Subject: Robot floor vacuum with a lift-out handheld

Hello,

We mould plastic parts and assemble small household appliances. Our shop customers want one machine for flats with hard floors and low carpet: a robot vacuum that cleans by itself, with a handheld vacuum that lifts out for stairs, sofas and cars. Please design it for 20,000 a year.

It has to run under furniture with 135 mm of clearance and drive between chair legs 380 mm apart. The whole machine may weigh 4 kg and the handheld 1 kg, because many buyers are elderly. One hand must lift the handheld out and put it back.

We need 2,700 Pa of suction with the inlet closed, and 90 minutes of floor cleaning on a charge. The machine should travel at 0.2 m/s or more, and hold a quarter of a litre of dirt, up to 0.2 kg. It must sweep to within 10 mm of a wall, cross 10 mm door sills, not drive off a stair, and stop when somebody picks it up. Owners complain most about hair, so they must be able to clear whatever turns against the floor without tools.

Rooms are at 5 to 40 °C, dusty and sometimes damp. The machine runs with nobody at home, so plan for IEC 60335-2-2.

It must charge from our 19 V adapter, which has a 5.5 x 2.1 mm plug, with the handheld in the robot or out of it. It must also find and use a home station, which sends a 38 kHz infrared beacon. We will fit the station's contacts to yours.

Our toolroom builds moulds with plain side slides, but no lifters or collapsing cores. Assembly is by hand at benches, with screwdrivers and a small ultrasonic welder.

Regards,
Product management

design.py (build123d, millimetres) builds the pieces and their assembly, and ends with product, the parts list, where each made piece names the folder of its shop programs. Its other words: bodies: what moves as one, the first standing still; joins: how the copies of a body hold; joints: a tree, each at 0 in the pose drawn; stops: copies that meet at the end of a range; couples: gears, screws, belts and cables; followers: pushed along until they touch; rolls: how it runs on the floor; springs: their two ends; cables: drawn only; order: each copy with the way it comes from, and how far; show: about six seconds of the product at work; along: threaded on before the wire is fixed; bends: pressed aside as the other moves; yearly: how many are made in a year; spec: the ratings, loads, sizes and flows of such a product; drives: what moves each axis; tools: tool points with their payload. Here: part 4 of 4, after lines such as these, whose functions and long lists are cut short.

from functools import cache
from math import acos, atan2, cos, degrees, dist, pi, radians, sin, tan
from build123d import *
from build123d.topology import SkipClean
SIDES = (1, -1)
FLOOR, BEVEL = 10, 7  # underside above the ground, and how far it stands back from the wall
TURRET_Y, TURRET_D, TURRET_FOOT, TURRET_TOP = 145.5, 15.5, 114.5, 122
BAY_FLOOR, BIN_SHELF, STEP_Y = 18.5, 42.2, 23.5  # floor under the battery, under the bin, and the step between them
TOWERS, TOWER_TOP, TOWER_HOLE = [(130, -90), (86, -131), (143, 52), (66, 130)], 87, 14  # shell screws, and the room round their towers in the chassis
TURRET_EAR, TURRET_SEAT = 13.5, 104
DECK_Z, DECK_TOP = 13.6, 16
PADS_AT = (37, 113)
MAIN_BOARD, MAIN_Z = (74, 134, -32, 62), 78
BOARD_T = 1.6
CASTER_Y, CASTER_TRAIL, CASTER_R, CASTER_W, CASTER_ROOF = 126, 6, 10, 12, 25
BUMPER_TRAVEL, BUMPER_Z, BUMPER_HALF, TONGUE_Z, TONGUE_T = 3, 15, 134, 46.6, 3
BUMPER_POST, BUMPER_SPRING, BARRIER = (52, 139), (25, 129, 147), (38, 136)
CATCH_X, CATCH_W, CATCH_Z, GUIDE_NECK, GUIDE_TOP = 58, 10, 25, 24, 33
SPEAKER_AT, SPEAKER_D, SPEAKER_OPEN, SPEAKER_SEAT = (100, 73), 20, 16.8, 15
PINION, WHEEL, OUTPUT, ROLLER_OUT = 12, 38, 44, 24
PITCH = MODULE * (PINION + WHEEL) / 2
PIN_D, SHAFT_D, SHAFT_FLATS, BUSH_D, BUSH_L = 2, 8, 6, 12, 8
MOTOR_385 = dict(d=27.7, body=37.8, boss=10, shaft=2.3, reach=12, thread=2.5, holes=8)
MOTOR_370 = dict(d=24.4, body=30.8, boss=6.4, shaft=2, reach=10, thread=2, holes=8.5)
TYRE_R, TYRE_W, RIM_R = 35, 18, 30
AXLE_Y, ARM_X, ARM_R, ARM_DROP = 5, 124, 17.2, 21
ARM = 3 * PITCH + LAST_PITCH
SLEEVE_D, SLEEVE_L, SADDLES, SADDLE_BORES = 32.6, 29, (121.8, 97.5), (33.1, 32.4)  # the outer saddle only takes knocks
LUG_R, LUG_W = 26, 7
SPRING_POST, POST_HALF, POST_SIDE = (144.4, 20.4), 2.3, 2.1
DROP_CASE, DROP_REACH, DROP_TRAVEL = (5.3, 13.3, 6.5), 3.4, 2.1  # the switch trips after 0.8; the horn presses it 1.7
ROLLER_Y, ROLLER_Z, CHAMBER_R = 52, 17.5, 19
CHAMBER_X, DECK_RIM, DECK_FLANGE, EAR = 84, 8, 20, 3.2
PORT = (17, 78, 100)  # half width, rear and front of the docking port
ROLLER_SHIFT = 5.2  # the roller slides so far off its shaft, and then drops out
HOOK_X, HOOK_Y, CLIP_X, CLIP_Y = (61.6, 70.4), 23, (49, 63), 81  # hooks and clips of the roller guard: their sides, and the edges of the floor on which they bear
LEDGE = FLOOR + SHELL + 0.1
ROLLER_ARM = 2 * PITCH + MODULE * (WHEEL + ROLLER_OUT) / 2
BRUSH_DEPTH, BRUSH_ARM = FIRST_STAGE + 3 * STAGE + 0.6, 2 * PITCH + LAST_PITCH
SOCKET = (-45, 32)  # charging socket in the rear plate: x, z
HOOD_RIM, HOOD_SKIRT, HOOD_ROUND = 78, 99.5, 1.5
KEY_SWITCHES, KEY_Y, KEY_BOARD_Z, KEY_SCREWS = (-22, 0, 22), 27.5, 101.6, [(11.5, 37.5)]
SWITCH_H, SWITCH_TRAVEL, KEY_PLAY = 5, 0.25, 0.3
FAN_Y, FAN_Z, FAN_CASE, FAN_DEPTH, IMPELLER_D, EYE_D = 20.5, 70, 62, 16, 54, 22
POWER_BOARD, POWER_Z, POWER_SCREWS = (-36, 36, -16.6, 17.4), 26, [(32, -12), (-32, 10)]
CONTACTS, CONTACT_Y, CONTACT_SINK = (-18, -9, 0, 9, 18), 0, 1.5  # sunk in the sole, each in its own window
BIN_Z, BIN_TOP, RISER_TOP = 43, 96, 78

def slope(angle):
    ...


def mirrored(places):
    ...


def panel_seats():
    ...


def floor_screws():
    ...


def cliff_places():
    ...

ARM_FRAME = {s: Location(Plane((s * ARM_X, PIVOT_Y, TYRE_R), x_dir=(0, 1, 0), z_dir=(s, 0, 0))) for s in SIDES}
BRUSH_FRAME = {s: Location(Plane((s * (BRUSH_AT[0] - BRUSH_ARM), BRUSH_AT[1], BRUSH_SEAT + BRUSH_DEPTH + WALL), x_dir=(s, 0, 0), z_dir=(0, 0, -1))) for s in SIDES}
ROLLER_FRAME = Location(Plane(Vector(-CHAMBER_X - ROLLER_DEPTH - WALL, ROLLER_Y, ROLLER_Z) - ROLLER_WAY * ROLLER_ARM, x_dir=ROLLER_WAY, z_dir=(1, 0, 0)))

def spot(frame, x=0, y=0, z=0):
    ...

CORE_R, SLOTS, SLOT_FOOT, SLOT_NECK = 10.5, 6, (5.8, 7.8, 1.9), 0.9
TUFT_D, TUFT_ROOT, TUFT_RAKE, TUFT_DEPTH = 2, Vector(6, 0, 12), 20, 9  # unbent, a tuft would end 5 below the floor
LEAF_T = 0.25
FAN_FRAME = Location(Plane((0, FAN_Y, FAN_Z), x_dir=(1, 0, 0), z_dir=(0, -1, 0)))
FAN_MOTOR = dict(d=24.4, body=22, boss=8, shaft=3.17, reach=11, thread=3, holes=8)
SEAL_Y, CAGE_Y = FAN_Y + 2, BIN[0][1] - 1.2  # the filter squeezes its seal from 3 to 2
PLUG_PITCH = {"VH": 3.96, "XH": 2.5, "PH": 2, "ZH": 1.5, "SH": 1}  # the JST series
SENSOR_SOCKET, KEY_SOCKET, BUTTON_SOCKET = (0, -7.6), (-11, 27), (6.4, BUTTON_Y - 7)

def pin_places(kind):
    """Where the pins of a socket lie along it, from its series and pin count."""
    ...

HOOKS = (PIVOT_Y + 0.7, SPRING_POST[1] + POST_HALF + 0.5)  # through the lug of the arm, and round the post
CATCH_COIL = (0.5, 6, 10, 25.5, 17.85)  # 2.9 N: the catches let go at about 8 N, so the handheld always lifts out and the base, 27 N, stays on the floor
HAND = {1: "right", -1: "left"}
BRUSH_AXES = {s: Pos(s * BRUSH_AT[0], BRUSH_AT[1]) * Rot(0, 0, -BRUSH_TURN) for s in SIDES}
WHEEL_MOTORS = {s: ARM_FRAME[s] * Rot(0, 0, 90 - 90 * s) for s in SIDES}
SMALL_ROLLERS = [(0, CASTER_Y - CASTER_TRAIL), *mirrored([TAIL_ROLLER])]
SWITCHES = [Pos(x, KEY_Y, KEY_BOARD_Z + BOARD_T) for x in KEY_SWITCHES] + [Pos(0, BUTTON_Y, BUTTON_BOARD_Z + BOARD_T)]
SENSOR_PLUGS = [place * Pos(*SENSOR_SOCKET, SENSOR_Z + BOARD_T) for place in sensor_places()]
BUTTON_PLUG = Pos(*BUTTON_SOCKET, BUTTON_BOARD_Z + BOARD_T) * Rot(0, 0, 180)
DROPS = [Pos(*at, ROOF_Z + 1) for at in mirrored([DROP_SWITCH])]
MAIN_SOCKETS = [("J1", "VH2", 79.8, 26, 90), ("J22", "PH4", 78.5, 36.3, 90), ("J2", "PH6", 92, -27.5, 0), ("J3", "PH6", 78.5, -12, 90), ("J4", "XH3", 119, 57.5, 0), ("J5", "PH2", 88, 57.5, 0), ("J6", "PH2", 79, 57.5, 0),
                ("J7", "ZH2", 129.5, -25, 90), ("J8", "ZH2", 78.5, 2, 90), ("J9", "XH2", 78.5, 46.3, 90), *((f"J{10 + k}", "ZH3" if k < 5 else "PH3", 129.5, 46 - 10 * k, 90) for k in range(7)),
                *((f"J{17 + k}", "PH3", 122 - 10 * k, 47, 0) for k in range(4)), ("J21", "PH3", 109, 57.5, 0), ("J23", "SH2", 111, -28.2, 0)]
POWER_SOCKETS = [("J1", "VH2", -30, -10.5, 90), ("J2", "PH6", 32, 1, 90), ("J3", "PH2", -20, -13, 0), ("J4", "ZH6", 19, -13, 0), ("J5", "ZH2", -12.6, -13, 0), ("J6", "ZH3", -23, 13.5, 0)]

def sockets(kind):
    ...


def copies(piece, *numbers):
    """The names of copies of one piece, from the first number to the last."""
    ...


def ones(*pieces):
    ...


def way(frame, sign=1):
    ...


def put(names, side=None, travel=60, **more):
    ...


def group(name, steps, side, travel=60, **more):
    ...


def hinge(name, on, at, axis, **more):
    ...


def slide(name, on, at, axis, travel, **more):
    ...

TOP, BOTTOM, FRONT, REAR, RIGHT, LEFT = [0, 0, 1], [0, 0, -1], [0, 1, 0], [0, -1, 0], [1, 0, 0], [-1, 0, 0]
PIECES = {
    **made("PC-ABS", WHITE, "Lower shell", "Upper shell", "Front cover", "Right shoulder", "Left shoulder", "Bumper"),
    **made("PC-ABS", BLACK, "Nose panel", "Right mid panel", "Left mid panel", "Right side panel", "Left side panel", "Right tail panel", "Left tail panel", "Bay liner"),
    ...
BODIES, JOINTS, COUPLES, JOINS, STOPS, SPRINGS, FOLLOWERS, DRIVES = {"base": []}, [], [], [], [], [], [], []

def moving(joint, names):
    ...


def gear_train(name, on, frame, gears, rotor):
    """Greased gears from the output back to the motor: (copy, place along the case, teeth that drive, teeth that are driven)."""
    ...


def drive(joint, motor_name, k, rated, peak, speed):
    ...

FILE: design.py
def socket_copies(table, skip=()):
    count, names = {kind: sum(row[1] == kind for row in skip) for kind in SOCKET_NAMES}, {}
    for reference, kind, *_ in table:
        count[kind] += 1
        names[reference] = f"{SOCKET_NAMES[kind]}-{count[kind]}"
    return names

SOCKET_NAMES = {"VH2": "Power socket", "XH2": "Large two-way socket", "XH3": "Large three-way socket", "PH2": "Two-way socket", "PH3": "Three-way socket", "PH4": "Four-way socket", "PH6": "Six-way socket",
                "ZH2": "Small two-way socket", "ZH3": "Small three-way socket", "ZH6": "Small six-way socket", "SH2": "Speaker socket"}
MAIN_PLUGS, POWER_PLUGS = socket_copies(MAIN_SOCKETS), socket_copies(POWER_SOCKETS, MAIN_SOCKETS)
SENSOR_BOARDS = [(f"Sensor board-{k}", f"Three-way socket-{len(sockets('PH3')) + k}", f"Sensor baffle-{k}") for k in range(1, len(SENSOR_PLUGS) + 1)]
WHEEL_STEPS, BRUSH_STEPS = [], []
for k, s in enumerate(SIDES, 1):
    hand, frame = HAND[s], ARM_FRAME[s]
    arm, housing, out, inner = f"{hand.title()} arm-1", f"{hand.title()} wheel housing-1", way(frame), way(frame, -1)
    pins, motor_screws_, lid_screws = copies("Gear pin", 3 * k - 2, 3 * k), copies("Motor screw", 2 * k - 1, 2 * k), copies("Arm screw", 4 * k - 3, 4 * k)
    gears = [f"Acetal cluster-{2 * k - 1}", f"Nylon cluster-{k}", f"Acetal cluster-{2 * k}"]
    # The robot's weight holds the arm up on its stop against the spring
    moving(hinge(f"{hand} arm", "base", spot(frame, 0, 0, -SLEEVE_L / 2), RIGHT, range=[-ARM_DROP, 0], lifted=True, holds_by="load"), [arm, f"Arm lid-{k}", f"Pivot pin-{k}", f"Wheel motor-{k}", f"Output bush-{k}", *pins, *motor_screws_, *lid_screws])
    moving(hinge(f"{hand} wheel", f"{hand} arm", spot(frame, ARM, 0, BUSH_L / 2), out), [f"{piece}-{k}" for piece in ("Wheel gear", "Wheel hub", "Tyre", "Wheel screw")])
    gear_train(f"{hand} wheel", f"{hand} arm", frame, [(f"Wheel gear-{k}", ARM, 0, OUTPUT), *((gears[n], (n + 1) * PITCH, PINION, WHEEL) for n in (2, 1, 0)), (f"Wheel pinion-{k}", 0, PINION, 0)], f"Wheel motor shaft-{k}")
    drive(f"{hand} wheel", "Wheel motor", k, 0.2, 0.4, 440)
    moving(slide(f"{hand} drop switch", "base", spot(DROPS[k - 1], 0, -1.5), TOP, [0, DROP_TRAVEL]), [f"Drop plunger-{k}"])
    FOLLOWERS.append({"joint": f"{hand} drop switch", "between": [f"Drop plunger-{k}", arm], "toward": -1})
    STOPS += [{"joint": f"{hand} arm", "at": at, "between": [arm, housing]} for at in (-ARM_DROP, 0)]
    SPRINGS.append({"copy": f"Arm spring-{k}", "from": [f"{hand} arm", [s * SPRING_POST[0], HOOKS[0], TYRE_R + LUG_R]], "to": ["base", [s * SPRING_POST[0], HOOKS[1], TYRE_R + LUG_R]]})
    JOINS += [[f"Output bush-{k}", arm, "press"], [f"Pivot pin-{k}", f"Arm lid-{k}", "press"], [f"Tyre-{k}", f"Wheel hub-{k}", "overmould"]]
    wheel = group(f"{hand} tyred hub", [put(f"Wheel hub-{k}"), put(f"Tyre-{k}", in_place="poured")], inner, 30)  # the tyre is injected round the hub
    steps = [put(arm), put(f"Output bush-{k}", out, 30), put(pins, out, 30), put([f"Wheel motor-{k}", f"Wheel motor shaft-{k}", f"Wheel pinion-{k}"], inner), put(motor_screws_, out, 30),
             *(put(gear, out, 30) for gear in gears), put(f"Wheel gear-{k}", out), *group(f"{hand} arm lid", [put(f"Arm lid-{k}"), put(f"Pivot pin-{k}", out, 20)], out, 30), put(lid_screws, out, 30), *wheel, put(f"Wheel screw-{k}", inner, 30)]
    switch = [put(housing), put([f"Drop switch-{k}", f"Drop plunger-{k}"], TOP, 30), put(f"Switch washer-{k}", TOP, 30), put(f"Switch screw-{k}", TOP, 30)]
    WHEEL_STEPS += [*group(f"{hand} wheel drive", steps, TOP, 130), *group(f"{hand} wheel cover", switch, TOP, 100), put(copies("Housing screw", 3 * k - 2, 3 * k), TOP), put(f"Arm spring-{k}", TOP)]

    frame, pins, gears = BRUSH_FRAME[s], copies("Gear pin", 2 * k + 5, 2 * k + 6), [f"Acetal cluster-{k + 4}", f"Nylon cluster-{k + 2}"]
    tufts, case, lid = copies("Bristle tuft", 2 * k - 1, 2 * k), f"Brush gearcase-{k}", f"Brush gear lid-{k}"
    # Two flats turn the brush; its screw carries no torque, and the thread that it forms locks it
    moving(hinge(f"{hand} brush", "base", spot(frame, BRUSH_ARM, 0, BRUSH_DEPTH + BUSH_L / 2), BOTTOM), [f"Brush gear-{k}", f"Side brush-{k}", f"Brush screw-{k}", *tufts])
    gear_train(f"{hand} brush", "base", frame, [(f"Brush gear-{k}", BRUSH_ARM, 0, OUTPUT), *((gears[n], (n + 1) * PITCH, PINION, WHEEL) for n in (1, 0)), (f"Brush pinion-{k}", 0, PINION, 0)], f"Brush motor shaft-{k}")
    drive(f"{hand} brush", "Brush motor", k, 0.04, 0.15, 940)
    JOINS += [[f"Output bush-{k + 2}", lid, "press"], [f"Brush pinion-{k}", f"Brush motor shaft-{k}", "press"], *([tuft, f"Side brush-{k}", "glue"] for tuft in tufts)]
    steps = [put(case), put(pins, BOTTOM, 30), put([f"Brush motor-{k}", f"Brush motor shaft-{k}"], TOP, 30), put(copies("Brush motor screw", 2 * k - 1, 2 * k), BOTTOM, 30), put(f"Brush pinion-{k}", BOTTOM, 30),
             *(put(gear, BOTTOM, 30) for gear in gears), put(f"Brush gear-{k}", BOTTOM, 30), *group(f"{hand} brush lid", [put(lid), put(f"Output bush-{k + 2}", BOTTOM, 20)], BOTTOM, 30)]
    BRUSH_STEPS += [*group(f"{hand} brush drive", steps, TOP, 100), put(copies("Brush case screw", 2 * k - 1, 2 * k), TOP)]

    moving(slide(f"{hand} catch", "base", (s * CATCH_X, 0, CATCH_Z), [s, 0, 0], [-0.3, 2.8]), [f"Catch-{k}"])
    FOLLOWERS.append({"joint": f"{hand} catch", "between": [f"Catch-{k}", "Handheld tray-1"], "toward": -1})
    SPRINGS.append({"copy": f"Catch spring-{k}", "from": [f"{hand} catch", [s * (CATCH_X + 4), 0, CATCH_Z]], "to": ["base", [s * (CATCH_X + 4 + CATCH_COIL[4]), 0, CATCH_Z]]})
    SPRINGS.append({"copy": f"Bumper spring-{k}", **{end: [body, [s * BUMPER_SPRING[0], y, TONGUE_Z + TONGUE_T / 2]] for end, body, y in zip(("from", "to"), ("base", "bumper"), BUMPER_SPRING[1:])}})
    moving(hinge(f"{hand} tail roller", "base", (*SMALL_ROLLERS[k], CASTER_R), RIGHT), [f"Small roller-{k + 1}"])

BLADES, STRIPS = copies("Roller blade", 1, SLOTS // 2), copies("Bristle strip", 1, SLOTS // 2)
moving(hinge("roller", "base", (0, ROLLER_Y, ROLLER_Z), RIGHT), [*ones("Roller gear", "Roller core", "Drive cap", "Idle cap", "Idle pin"), *BLADES, *STRIPS])
gear_train("roller", "base", ROLLER_FRAME, [("Roller gear-1", ROLLER_ARM, 0, ROLLER_OUT), ("Idler gear-1", 2 * PITCH, WHEEL, WHEEL), ("Acetal cluster-7", PITCH, PINION, WHEEL), ("Roller pinion-1", 0, PINION, 0)], "Roller motor shaft-1")
drive("roller", "Roller motor", 1, 0.045, 0.11, 8100)
moving(hinge("caster", "base", (0, CASTER_Y, CASTER_ROOF + 5), TOP), ones("Caster fork", "Caster stem", "Caster clip", "Caster pin"))
moving(hinge("caster roller", "caster", (*SMALL_ROLLERS[0], CASTER_R), RIGHT), ["Small roller-1"])
moving(slide("bumper", "base", (0, BUMPER_POST[1], TONGUE_Z), REAR, [0, BUMPER_TRAVEL]), ["Bumper-1"])
STOPS += [{"joint": "bumper", "at": at, "between": ["Bumper-1", "Chassis-1"]} for at in (0, BUMPER_TRAVEL)]

PADS = copies("Contact pad", 1, len(CONTACTS))
moving(slide("handheld", "base", (0, 0, BAY_FLOOR), TOP, [0, 105], comes_out=True), [
    *ones("Handheld tray", "Battery cover", "Battery pack", "Battery pad", "Power board", "Hood", "Key board", "Key socket", "Button socket", "Post", "Grip", "Post screw", "Grip top", "Grip trim", "Grip cap", "Button board", "Button board screw", "Rear plate", "Rear inlay",
          "Charging socket", "Bulkhead", "Fan plate", "Fan motor", "Filter seal", "Filter", "Cyclone", "Mesh", "Bin", "Inlet flap", "Bin collar"),
    *(c for piece, n in (("Tray screw", 4), ("Power board screw", 2), ("Hood screw", 2), ("Key board screw", 2), ("Key switch", 4), ("Grip screw", 3), ("Plate screw", 2), ("Fan screw", 4), ("Fan motor screw", 2)) for c in copies(piece, 1, n)),
    *PADS, *POWER_PLUGS.values()])
moving(hinge("fan", "handheld", spot(FAN_FRAME, 0, 0, FAN_DEPTH), FRONT), ones("Fan motor shaft", "Impeller", "Impeller shroud"))
drive("fan", "Fan motor", 1, 0.01, 0.015, 150000)
moving(slide("bin lid", "handheld", (0, 74, BIN_TOP), TOP, [0, 30], comes_out=True, holds_by=["Lid seal-1", "Bin collar-1"]), ones("Bin lid", "Lid seal"))
STOPS.append({"joint": "bin lid", "at": 0, "between": ["Bin lid-1", "Bin collar-1"]})
for k, name in enumerate(("Left key", "Middle key", "Right key", "Button"), 1):
    moving(slide(name.lower(), "handheld", spot(SWITCHES[k - 1], 0, 0, SWITCH_H), BOTTOM, [0, SWITCH_TRAVEL], holds_by=[f"Key switch button-{k}", f"Key switch-{k}"]), [f"{name}-1", f"Key switch button-{k}"])
    JOINS.append([f"Key switch-{k}", "Key board-1" if k < 4 else "Button board-1", "solder"])

JOINS += [
    *([f"{a}-1", f"{b}-1", how] for a, b, how in (
        ("Caster stem", "Caster fork", "press"), ("Caster pin", "Caster fork", "press"), ("Idle pin", "Idle cap", "press"), ("Impeller", "Fan motor shaft", "press"),
        ("Drive cap", "Roller core", "weld"), ("Idle cap", "Roller core", "weld"), ("Impeller shroud", "Impeller", "weld"), ("Bin collar", "Bin", "weld"),  # ultrasonic
        ("Bin", "Bulkhead", "snap"), ("Filter", "Cyclone", "press"), ("Mesh", "Cyclone", "press"), ("Roller guard", "Lower shell", "snap"),
        ("Grip trim", "Grip top", "glue"), ("Grip cap", "Grip top", "glue"), ("Rear inlay", "Rear plate", "glue"),  # on tape, so that they lift off the screws
        ("Lid seal", "Bin lid", "glue"), ("Filter seal", "Bulkhead", "glue"), ("Dock gasket", "Roller deck", "glue"), ("Beacon receiver", "Turret", "glue"), ("Loudspeaker", "Chassis", "glue"), ("Battery pad", "Battery cover", "glue"),
        ("Charging socket", "Rear plate", "press"),  # shut in between the inlay and a rib of the battery cover
        ("Key socket", "Key board", "solder"), ("Button socket", "Button board", "solder"))),
    ["Output bush-5", "Roller gear lid-1", "press"],
    *(row for carrier, plug, baffle in SENSOR_BOARDS for row in ([plug, carrier, "solder"], [baffle, carrier, "glue"])),
    *([plug, "Main board-1", "solder"] for plug in MAIN_PLUGS.values()),
    *([plug, "Power board-1", "solder"] for plug in (*POWER_PLUGS.values(), *PADS)),
]


def tuft_way(frame, angle):
    return [round(c, 6) for c in (frame * Rot(0, 0, angle) * Rot(0, TUFT_RAKE, 0)).x_axis.direction]


def small_roller_steps(k):
    return [put(f"Small roller-{k}"), put(f"Roller pin-{k - 1}", RIGHT, 30)]


CHASSIS_STEPS = [
    put("Chassis-1"),
    *(step for k, side in ((1, RIGHT), (2, LEFT)) for step in group(f"catch {k}", [put(f"Catch-{k}"), put(f"Catch spring-{k}", side, 25)], BOTTOM, 40)),
    *group("caster", [put("Caster fork-1"), put("Caster stem-1", BOTTOM, 40), put("Small roller-1", BOTTOM, 30), put("Caster pin-1", RIGHT, 30)], BOTTOM, 45), put("Caster clip-1", REAR, 12),
    put(copies("Cliff sensor", 1, 4), TOP, 80), put(copies("Cliff screw", 1, 4), TOP), put(copies("Light barrier", 1, 2), TOP), put(copies("Barrier screw", 1, 2), TOP), put("Loudspeaker-1", TOP, 90),
]
ROLLER_STEPS = [put("Roller core-1"), put(BLADES + STRIPS, RIGHT, 150), put("Drive cap-1", LEFT, 20), put("Idle cap-1", RIGHT, 20), put("Idle pin-1", RIGHT, 20), put("Roller bush-1", RIGHT, 20)]
DECK_STEPS = [
    put("Roller deck-1"), put("Dock gasket-1", TOP, 30),
    *group("roller drive", [
        put("Roller gearcase-1"), put(copies("Short gear pin", 1, 2), RIGHT, 30), put(ones("Roller motor", "Roller motor shaft", "Roller pinion"), LEFT, 30), put(copies("Motor screw", 5, 6), RIGHT, 30),
        *(put(gear, RIGHT, 30) for gear in ("Acetal cluster-7", "Idler gear-1", "Roller gear-1")),
        *group("roller lid", [put("Roller gear lid-1"), put("Output bush-5", RIGHT, 20)], RIGHT, 30), put(copies("Gearcase screw", 1, 2), RIGHT, 30)], LEFT, 30),
    put(copies("Gearcase screw", 3, 4), RIGHT, 20),
]
TOP_STEPS = [
    put("Upper shell-1"), *group("turret", [put("Turret-1"), put("Beacon receiver-1", BOTTOM, 20)], BOTTOM), put(copies("Turret screw", 1, 2), BOTTOM),
    *(put(name, TOP) for name in ones("Front cover", "Right shoulder", "Left shoulder", "Nose panel", "Right mid panel", "Left mid panel", "Right side panel", "Left side panel", "Right tail panel", "Left tail panel")),
    put(copies("Panel screw", 1, len(panel_seats())), BOTTOM),
]
HANDHELD_STEPS = [
    put("Handheld tray-1"),
    *group("power board", [put("Power board-1"), put(list(POWER_PLUGS.values()), TOP, 20), put(PADS, BOTTOM, 20)], TOP, 90), put(copies("Power board screw", 1, 2), TOP),
    put("Battery pack-1", TOP, 80), put("Charging socket-1", TOP, 30), *group("battery cover", [put("Battery cover-1"), put("Battery pad-1", BOTTOM, 40)], TOP, 90), put(copies("Tray screw", 1, 4), BOTTOM, 20),
    *group("fan unit", [
        put("Fan plate-1"), put(ones("Fan motor", "Fan motor shaft"), REAR, 30), put(copies("Fan motor screw", 1, 2), FRONT, 20),
        *group("impeller", [put("Impeller-1"), put("Impeller shroud-1", FRONT, 20)], FRONT, 20), put("Bulkhead-1", FRONT, 40), put(copies("Fan screw", 1, 4), REAR, 30), put("Filter seal-1", FRONT, 30)], TOP, 100),
    *group("hood", [
        put("Hood-1"), put(ones("Left key", "Middle key", "Right key"), BOTTOM, 45),
        *group("key board", [put("Key board-1"), put(["Key socket-1"] + copies("Key switch", 1, 3) + copies("Key switch button", 1, 3), TOP, 10)], BOTTOM, 40), put(copies("Key board screw", 1, 2), BOTTOM, 30)], TOP),
    put(copies("Hood screw", 1, 2), BOTTOM, 90), put("Post-1", TOP), put("Grip-1", TOP), put("Post screw-1", TOP),
    *group("button board", [put("Button board-1"), put(["Button socket-1", "Key switch-4", "Key switch button-4"], TOP, 10)], TOP, 30), put("Button board screw-1", TOP, 30),
    put("Grip top-1", TOP, 30), put(copies("Grip screw", 1, 3), TOP, 30), *(put(name, TOP, 30) for name in ones("Grip trim", "Button", "Grip cap")),
    put("Rear plate-1", REAR, 30), put(copies("Plate screw", 1, 2), REAR, 20), put("Rear inlay-1", REAR, 20),
    *group("bin", [put("Bin-1"), put("Inlet flap-1", TOP, 30), put("Bin collar-1", TOP, 30), *group("cyclone", [put("Cyclone-1"), put("Mesh-1", FRONT, 55), put("Filter-1", REAR, 60)], REAR, 60)], FRONT, 40),
    *group("bin lid", [put("Bin lid-1"), put("Lid seal-1", BOTTOM, 15)], TOP, 30),
]
ORDER = [
    put("Lower shell-1"), put(copies("Charging pad", 1, 2), TOP, 90),
    *(step for k in (2, 3) for step in group(f"tail roller {k - 1}", small_roller_steps(k), TOP, 100)),
    *group("chassis", CHASSIS_STEPS, TOP, 100), *BRUSH_STEPS, *WHEEL_STEPS,
    *group("roller deck", DECK_STEPS, TOP, 100), put(copies("Deck screw", 1, 4), TOP, 80),
    *group("bumper", [put("Bumper-1"), put(copies("Bumper spring", 1, 2), REAR, 20)], TOP), put(copies("Bumper washer", 1, 2), TOP), put(copies("Bumper screw", 1, 2), TOP),
    put("Sensor window-1", TOP), *(step for carrier, *parts in SENSOR_BOARDS for step in group(carrier.lower(), [put(carrier), put(parts, TOP, 15)], TOP)), put(copies("Sensor screw", 1, 5), TOP),
    *group("main board", [put("Main board-1"), put(list(MAIN_PLUGS.values()), TOP, 20)], TOP, 30), put(copies("Main board screw", 1, 4), TOP, 30),
    put(copies("Dock contact", 1, len(CONTACTS)), TOP, 90), put("Bay liner-1", TOP, 110), put(copies("Floor screw", 1, len(floor_screws())), BOTTOM, 30),
    *group("top", TOP_STEPS, TOP), put(copies("Shell screw", 1, 2 * len(TOWERS)), BOTTOM, 100),
    *group("roller", ROLLER_STEPS, None, path=[[ROLLER_SHIFT, 0, 0], [0, 0, -45]]),
    *group("roller guard", [put("Roller guard-1"), put("Floor lip-1", TOP, 20)], None, turn={"at": [0, HOOK_Y, LEDGE], "axis": LEFT, "angle": 25}, path=[[0, 2.3, -1.1], [0, 0, -40]]),
    *(step for k, s in enumerate(SIDES, 1) for step in group(f"{HAND[s]} side brush", [put(f"Side brush-{k}"), *(put(f"Bristle tuft-{2 * k - 1 + n}", tuft_way(BRUSH_AXES[s], 180 * n), 15) for n in (0, 1))], BOTTOM, 20)),
    put(copies("Brush screw", 1, 2), BOTTOM, 20),
    *group("handheld", HANDHELD_STEPS, TOP, 110, aside={"Catch-1": [2.5, 0, 0], "Catch-2": [-2.5, 0, 0]}),
]


def end(frame, x=0, y=0, z=0, out=TOP, body=None):
    """Where a cable leaves a piece, and its way from there."""
    here = Vector(spot(frame, x, y, z))
    return here, Vector(spot(frame, *(Vector(x, y, z) + Vector(*out)))) - here, body


def plug(table, z, reference, pin=None):
    """Where the wires leave a plug on a board: its middle, or one of its pins."""
    _, kind, x, y, turn = next(row for row in table if row[0] == reference)
    place, offset = Pos(x, y, z + BOARD_T) * Rot(0, 0, turn), 0 if pin is None else pin_places(kind)[pin - 1]
    if kind == "SH2":
        return end(place, offset, -3.6, 1.5, REAR)
    return end(place, offset, 0, 14 if kind == "VH2" else 4 * PLUG_PITCH[kind[:2]])


def main_plug(*which):
    return plug(MAIN_SOCKETS, MAIN_Z, *which)


def power_plug(*which):
    return plug(POWER_SOCKETS, POWER_Z, *which)


def terminals(frame, size):
    return [end(frame, s * size["d"] / 3, 0, -size["body"] - 3, BOTTOM) for s in SIDES]


def cable(body, d, colour, start, stop, lead, tail, *corners):
    """A cable in straight runs and bends of 3.4 diameters: it leaves its start by lead, passes the corners, and comes to its stop from tail away."""
    points = [start[0], start[0] + start[1] * lead, *(Vector(c) for c in corners), stop[0] + stop[1] * tail, stop[0]]
    through = [(start[2] or body, points[0], start[1])]
    for a, b, c in zip(points, points[1:], points[2:]):
        into, onward = (b - a).normalized(), (c - b).normalized()
        leg = max(3.4 * d * slope(into.get_angle(onward) / 2), 1)
        through += [(body, p, heading) for p, heading in ((b - into * leg, into), (b + onward * leg, onward)) if (p - through[-1][1]).length > 1]
    through = [row for row in through if (row[1] - stop[0]).length > 1] + [(body, stop[0], -stop[1])]
    return {"d": d, "finish": f"{colour} rubber", "through": [[on, [round(c, 2) for c in p], [round(c, 3) for c in heading]] for on, p, heading in through]}


DOCK_TAILS = [end(Pos(x, CONTACT_Y + 27.9, DECK_TOP + LEAF_T)) for x in CONTACTS]
PAD_TAILS = [end(Pos(*at, FLOOR - 0.6)) for at in mirrored([PADS_AT])]
ROLLER_TAGS, BRUSH_TAGS = terminals(ROLLER_FRAME, MOTOR_385), [terminals(BRUSH_FRAME[s], MOTOR_370) for s in SIDES]
ENCODERS = [end(WHEEL_MOTORS[s], 0, 12.5, -MOTOR_385["body"] - 5.6, FRONT, f"{HAND[s]} arm") for s in SIDES]
DROP_TAGS = [[end(place, 0, y, 10) for y in (5.08, -5.08)] for place in DROPS]
EYES, CLIFF_TOPS = [end(place, 0, 0, 8) for place in SENSOR_PLUGS], [end(place, 0, 0, 23) for place in cliff_places()]
BARRIERS = [end(Pos(s * (BARRIER[0] + 4.8), BARRIER[1] - 3, 41.5), out=REAR) for s in SIDES]
CELL_TAGS = [end(Pos(x, -40, z), out=FRONT) for x, z in ((-16, 39.4), (-14, 42.3), (-11.4, 46.2))]  # plus, minus, thermistor
JACK_TAGS = [end(Pos(SOCKET[0] + s * 1.2, -147.2, SOCKET[1] - 3.8), out=BOTTOM) for s in SIDES]
SPEAKER_TAGS = [end(Pos(*SPEAKER_AT, SPEAKER_SEAT), s, 6.15, 3.1) for s in SIDES]

# Supply: the handheld's 10.8 V pack (6 A at most, 7 A fuse) feeds the power board through J1; its thermistor is on J6.
#   Power board: fan 2.8 A (J2; the motor holds its own driver, with speed input and output), keys (J4), button (J5), 3.3 V 10 mA from U2.
#   Charger U3: 1 A up to 12.55 V from a 19 V adapter, at the socket (J3) or through the base's pads. It needs neither the pack's voltage nor the controller.
#   The five dock contacts carry presence, charge, data, ground and 10.8 V 3 A. Q1 stays on only while the base sends that supply back on the presence line.
# Base: 10.8 V through J1 and a 5 A fuse, presence, charge and data through J22; 3.3 V 0.2 A from U2; charging pads on J9.
#   Wheel motors 0.35 A, held to 0.6 A: bridge U3 with its shunt, J2 and J3. They brake by shorting; there is no brake.
#   Roller 0.8 A, 1.6 A peak: Q1 with its shunt, J4. Side brushes 0.15 A: Q2 and Q3, each with a PTC, J5 and J6, the left one wired the other way round. Loudspeaker: Q4, J23.
#   Inputs: wheel drop J7, J8; obstacle sensors J10 to J14, their lamps pulsed by Q5; bumper J15, J16; cliff sensors J17 to J20; beacon J21.
#   The button opens Q1 without any controller, which cuts all of the base; so does lifting the handheld out. Switched off, the robot draws 0.15 mA.
# A shrunk sleeve relieves each soldered end
CABLES = [
    cable("handheld", 1.4, "grey", end(BUTTON_PLUG, 0, -3.6, 1.5, REAR), power_plug("J5"), 3, 28, (6, -32, 92), (4, -20, 92), (12, -21, 80), (8, -23, 70), (-15, -21, 55)),
    cable("handheld", 1.6, "red", CELL_TAGS[0], power_plug("J1", 1), 3, 7, (-22, -20, 48)),
    cable("handheld", 1.6, "black", CELL_TAGS[1], power_plug("J1", 2), 12, 8),
    cable("handheld", 1.4, "grey", CELL_TAGS[2], power_plug("J6"), 12, 10),
    cable("handheld", 1, "red", JACK_TAGS[0], power_plug("J3", 1), 5, 5, (-30, -139, 24), (-21, -44, 26), (-21, -19, 40)),
    cable("handheld", 1, "black", JACK_TAGS[1], power_plug("J3", 2), 5, 5, (-39, -142, 24), (-24, -30, 23), (-19, -20, 40)),
    cable("handheld", 2.6, "black", end(FAN_FRAME, FAN_MOTOR["d"] / 2 - 0.5, 0, FAN_DEPTH + FAN_MOTOR["body"] - 0.5, RIGHT), power_plug("J2"), 8, 4),
    cable("handheld", 2, "grey", end(Pos(*KEY_SOCKET, KEY_BOARD_Z + BOARD_T), 0, -3.6, 1.5, REAR), power_plug("J4"), 3, 5, (-8, 15, 110), (14, 1, 99)),
    cable("base", 1.4, "red", DOCK_TAILS[4], main_plug("J1", 1), 5, 6, (59, 30, 39), (70, 26, 100)),
    cable("base", 1.4, "black", DOCK_TAILS[3], main_plug("J1", 2), 5, 6, (58, 33, 38), (70, 29, 100)),
    cable("base", 1, "white", DOCK_TAILS[2], main_plug("J22", 4), 6, 5, (58, 35, 38), (72, 36, 92)),
    cable("base", 1, "yellow", DOCK_TAILS[1], main_plug("J22", 3), 8, 7, (59, 37, 39), (69, 37, 94)),
    cable("base", 1, "blue", DOCK_TAILS[0], main_plug("J22", 2), 3, 5, (9, 29, 38), (61, 28, 38), (71, 34, 92)),
    cable("base", 2.6, "black", ENCODERS[0], main_plug("J2"), 7, 10, (87, -43, 98)),
    cable("base", 2.6, "black", ENCODERS[1], main_plug("J3"), 10, 10, (-78, -41, 58), (-69, 28, 37), (57, 39, 38), (69, 38, 40), (71, 2, 98)),
    cable("base", 1.2, "red", PAD_TAILS[0], main_plug("J9", 1), 6, 5, (55, 94, 44), (72, 50, 93)),
    cable("base", 1.2, "black", PAD_TAILS[1], main_plug("J9", 2), 17, 5, (50, 103, 38), (76, 55, 93)),
    cable("base", 1, "red", BRUSH_TAGS[0][0], main_plug("J5", 1), 8, 4, (94, 80, 89), (86, 75, 95)),
    cable("base", 1, "black", BRUSH_TAGS[0][1], main_plug("J5", 2), 5, 4, (79, 80, 86), (91, 67, 94)),
    cable("base", 1, "red", BRUSH_TAGS[1][1], main_plug("J6", 1), 5, 5, (-27, 123, 86), (39, 124, 89)),
    cable("base", 1, "black", BRUSH_TAGS[1][0], main_plug("J6", 2), 5, 6, (-22, 124, 80), (42, 123, 82)),
    cable("base", 1.3, "red", ROLLER_TAGS[0], main_plug("J4", 2), 8, 4, (-141, 68, 44), (-6, 107, 36), (47, 106, 38), (101, 51, 93)),
    cable("base", 1.3, "black", ROLLER_TAGS[1], main_plug("J4", 3), 6, 5, (-146, 81, 76), (-42, 132, 85), (39, 122, 78)),
    cable("base", 1, "white", DROP_TAGS[0][0], main_plug("J7", 1), 3, 12, (137, -22, 92)),
    cable("base", 1, "black", DROP_TAGS[0][1], main_plug("J7", 2), 4, 7, (139, -19, 92)),
    cable("base", 1, "white", DROP_TAGS[1][0], main_plug("J8", 1), 3, 6, (-99, -4, 75), (-67, 30, 35), (22, 31, 35), (65, 27, 36), (70, 5, 90)),
    cable("base", 1, "black", DROP_TAGS[1][1], main_plug("J8", 2), 8, 9, (-100, -17, 71), (-62, 35, 35), (41, 28, 33), (66, 28, 34), (71, -1, 94)),
    cable("base", 1.8, "grey", EYES[0], main_plug("J10"), 8, 10, (44, 124, 76), (124, 58, 95)),
    cable("base", 1.8, "grey", EYES[1], main_plug("J11"), 12, 11),
    cable("base", 1.8, "grey", EYES[2], main_plug("J12"), 8, 11, (-62, 122, 74), (33, 125, 74)),
    cable("base", 1.8, "grey", EYES[3], main_plug("J13"), 6, 10, (131, 46, 96)),
    cable("base", 1.8, "grey", EYES[4], main_plug("J14"), 7, 10, (-29, 125, 84), (43, 124, 84)),
    cable("base", 1.8, "grey", BARRIERS[0], main_plug("J15"), 4, 8, (68, 52, 89)),
    cable("base", 1.8, "grey", BARRIERS[1], main_plug("J16"), 8, 8, (42, 123, 68), (75, 52, 95)),
    cable("base", 1.8, "grey", CLIFF_TOPS[0], main_plug("J17"), 16, 12, (103, 100, 70), (112, 74, 93)),
    cable("base", 1.8, "grey", CLIFF_TOPS[1], main_plug("J18"), 5, 8, (-55, 138, 55), (37, 122, 57), (80, 70, 95)),
    cable("base", 1.8, "grey", CLIFF_TOPS[2], main_plug("J19"), 3, 11, (108, 62, 97)),
    cable("base", 1.8, "grey", CLIFF_TOPS[3], main_plug("J20"), 13, 8, (25, 115, 34), (41, 117, 37), (82, 58, 92)),
    cable("base", 1.8, "grey", end(Pos(0, TURRET_Y, TURRET_SEAT + 2), out=BOTTOM), main_plug("J21"), 8, 7, (47, 112, 98), (61, 85, 98)),
    cable("base", 0.8, "white", SPEAKER_TAGS[1], main_plug("J23", 1), 3, 8, (136, 23, 78), (137, -38, 81)),
    cable("base", 0.8, "black", SPEAKER_TAGS[0], main_plug("J23", 2), 3, 5, (136, 29, 71), (138, -36, 79)),
]

product = {
    "name": "Two-in-one robot vacuum with lift-out handheld",
    "yearly": 20000,
    "pieces": PIECES,
    "bodies": BODIES,
    "joins": JOINS,
    "joints": JOINTS,
    "stops": STOPS,
    "couples": COUPLES,
    "followers": FOLLOWERS,
    "springs": SPRINGS,
    "bends": [[f"Dock contact-{k}", pad_] for k, pad_ in enumerate(PADS, 1)],
    "rolls": {"along": FRONT, "wheels": [["right wheel", "Tyre-1"], ["left wheel", "Tyre-2"], ["caster roller", "Small roller-1"], ["right tail roller", "Small roller-2"], ["left tail roller", "Small roller-3"]]},
    "drives": DRIVES,
    "tools": [{"on": "Bin-1", "at": [0, 70, FAN_Z], "payload_kg": 0.2}],
    "cables": CABLES,
    "order": ORDER,
    "show": [
        {"move": {"button": SWITCH_TRAVEL}, "seconds": 0.2},
        {"move": {"button": 0, "roll": 300, "roller": 1800, "right brush": -720, "left brush": 720, "fan": 3600}, "seconds": 2.2, "steady": True},
        {"move": {"bumper": BUMPER_TRAVEL}, "seconds": 0.2},
        {"move": {"bumper": 0, "roll": 180, "roller": 2520, "right brush": -1080, "left brush": 1080, "fan": 5400}, "seconds": 1, "steady": True},
        {"move": {"handheld": 105}, "seconds": 1.1},
        {"move": {"fan": 7200}, "seconds": 0.5, "steady": True},
        {"move": {"handheld": 0}, "seconds": 1},
    ],
    "spec": {"size": [320, None, None], "grams": 4000, "volts": 10.8, "watts": 45, "run_hours": 1.5, "flows": [
        {"of": "air", "bar": 0.027, "in": [0, ROLLER_Y + 14, DECK_RIM - 1], "out": [0, PORT[1] + 9, RISER_TOP - 4], "bore": 8},  # floor mouth to the bin's flap
        {"of": "air", "bar": 0.027, "in": [0, SEAL_Y + 10, FAN_Z], "out": [42, -16, HOOD_RIM + 4]},  # filter to the louvres
    ]},
}
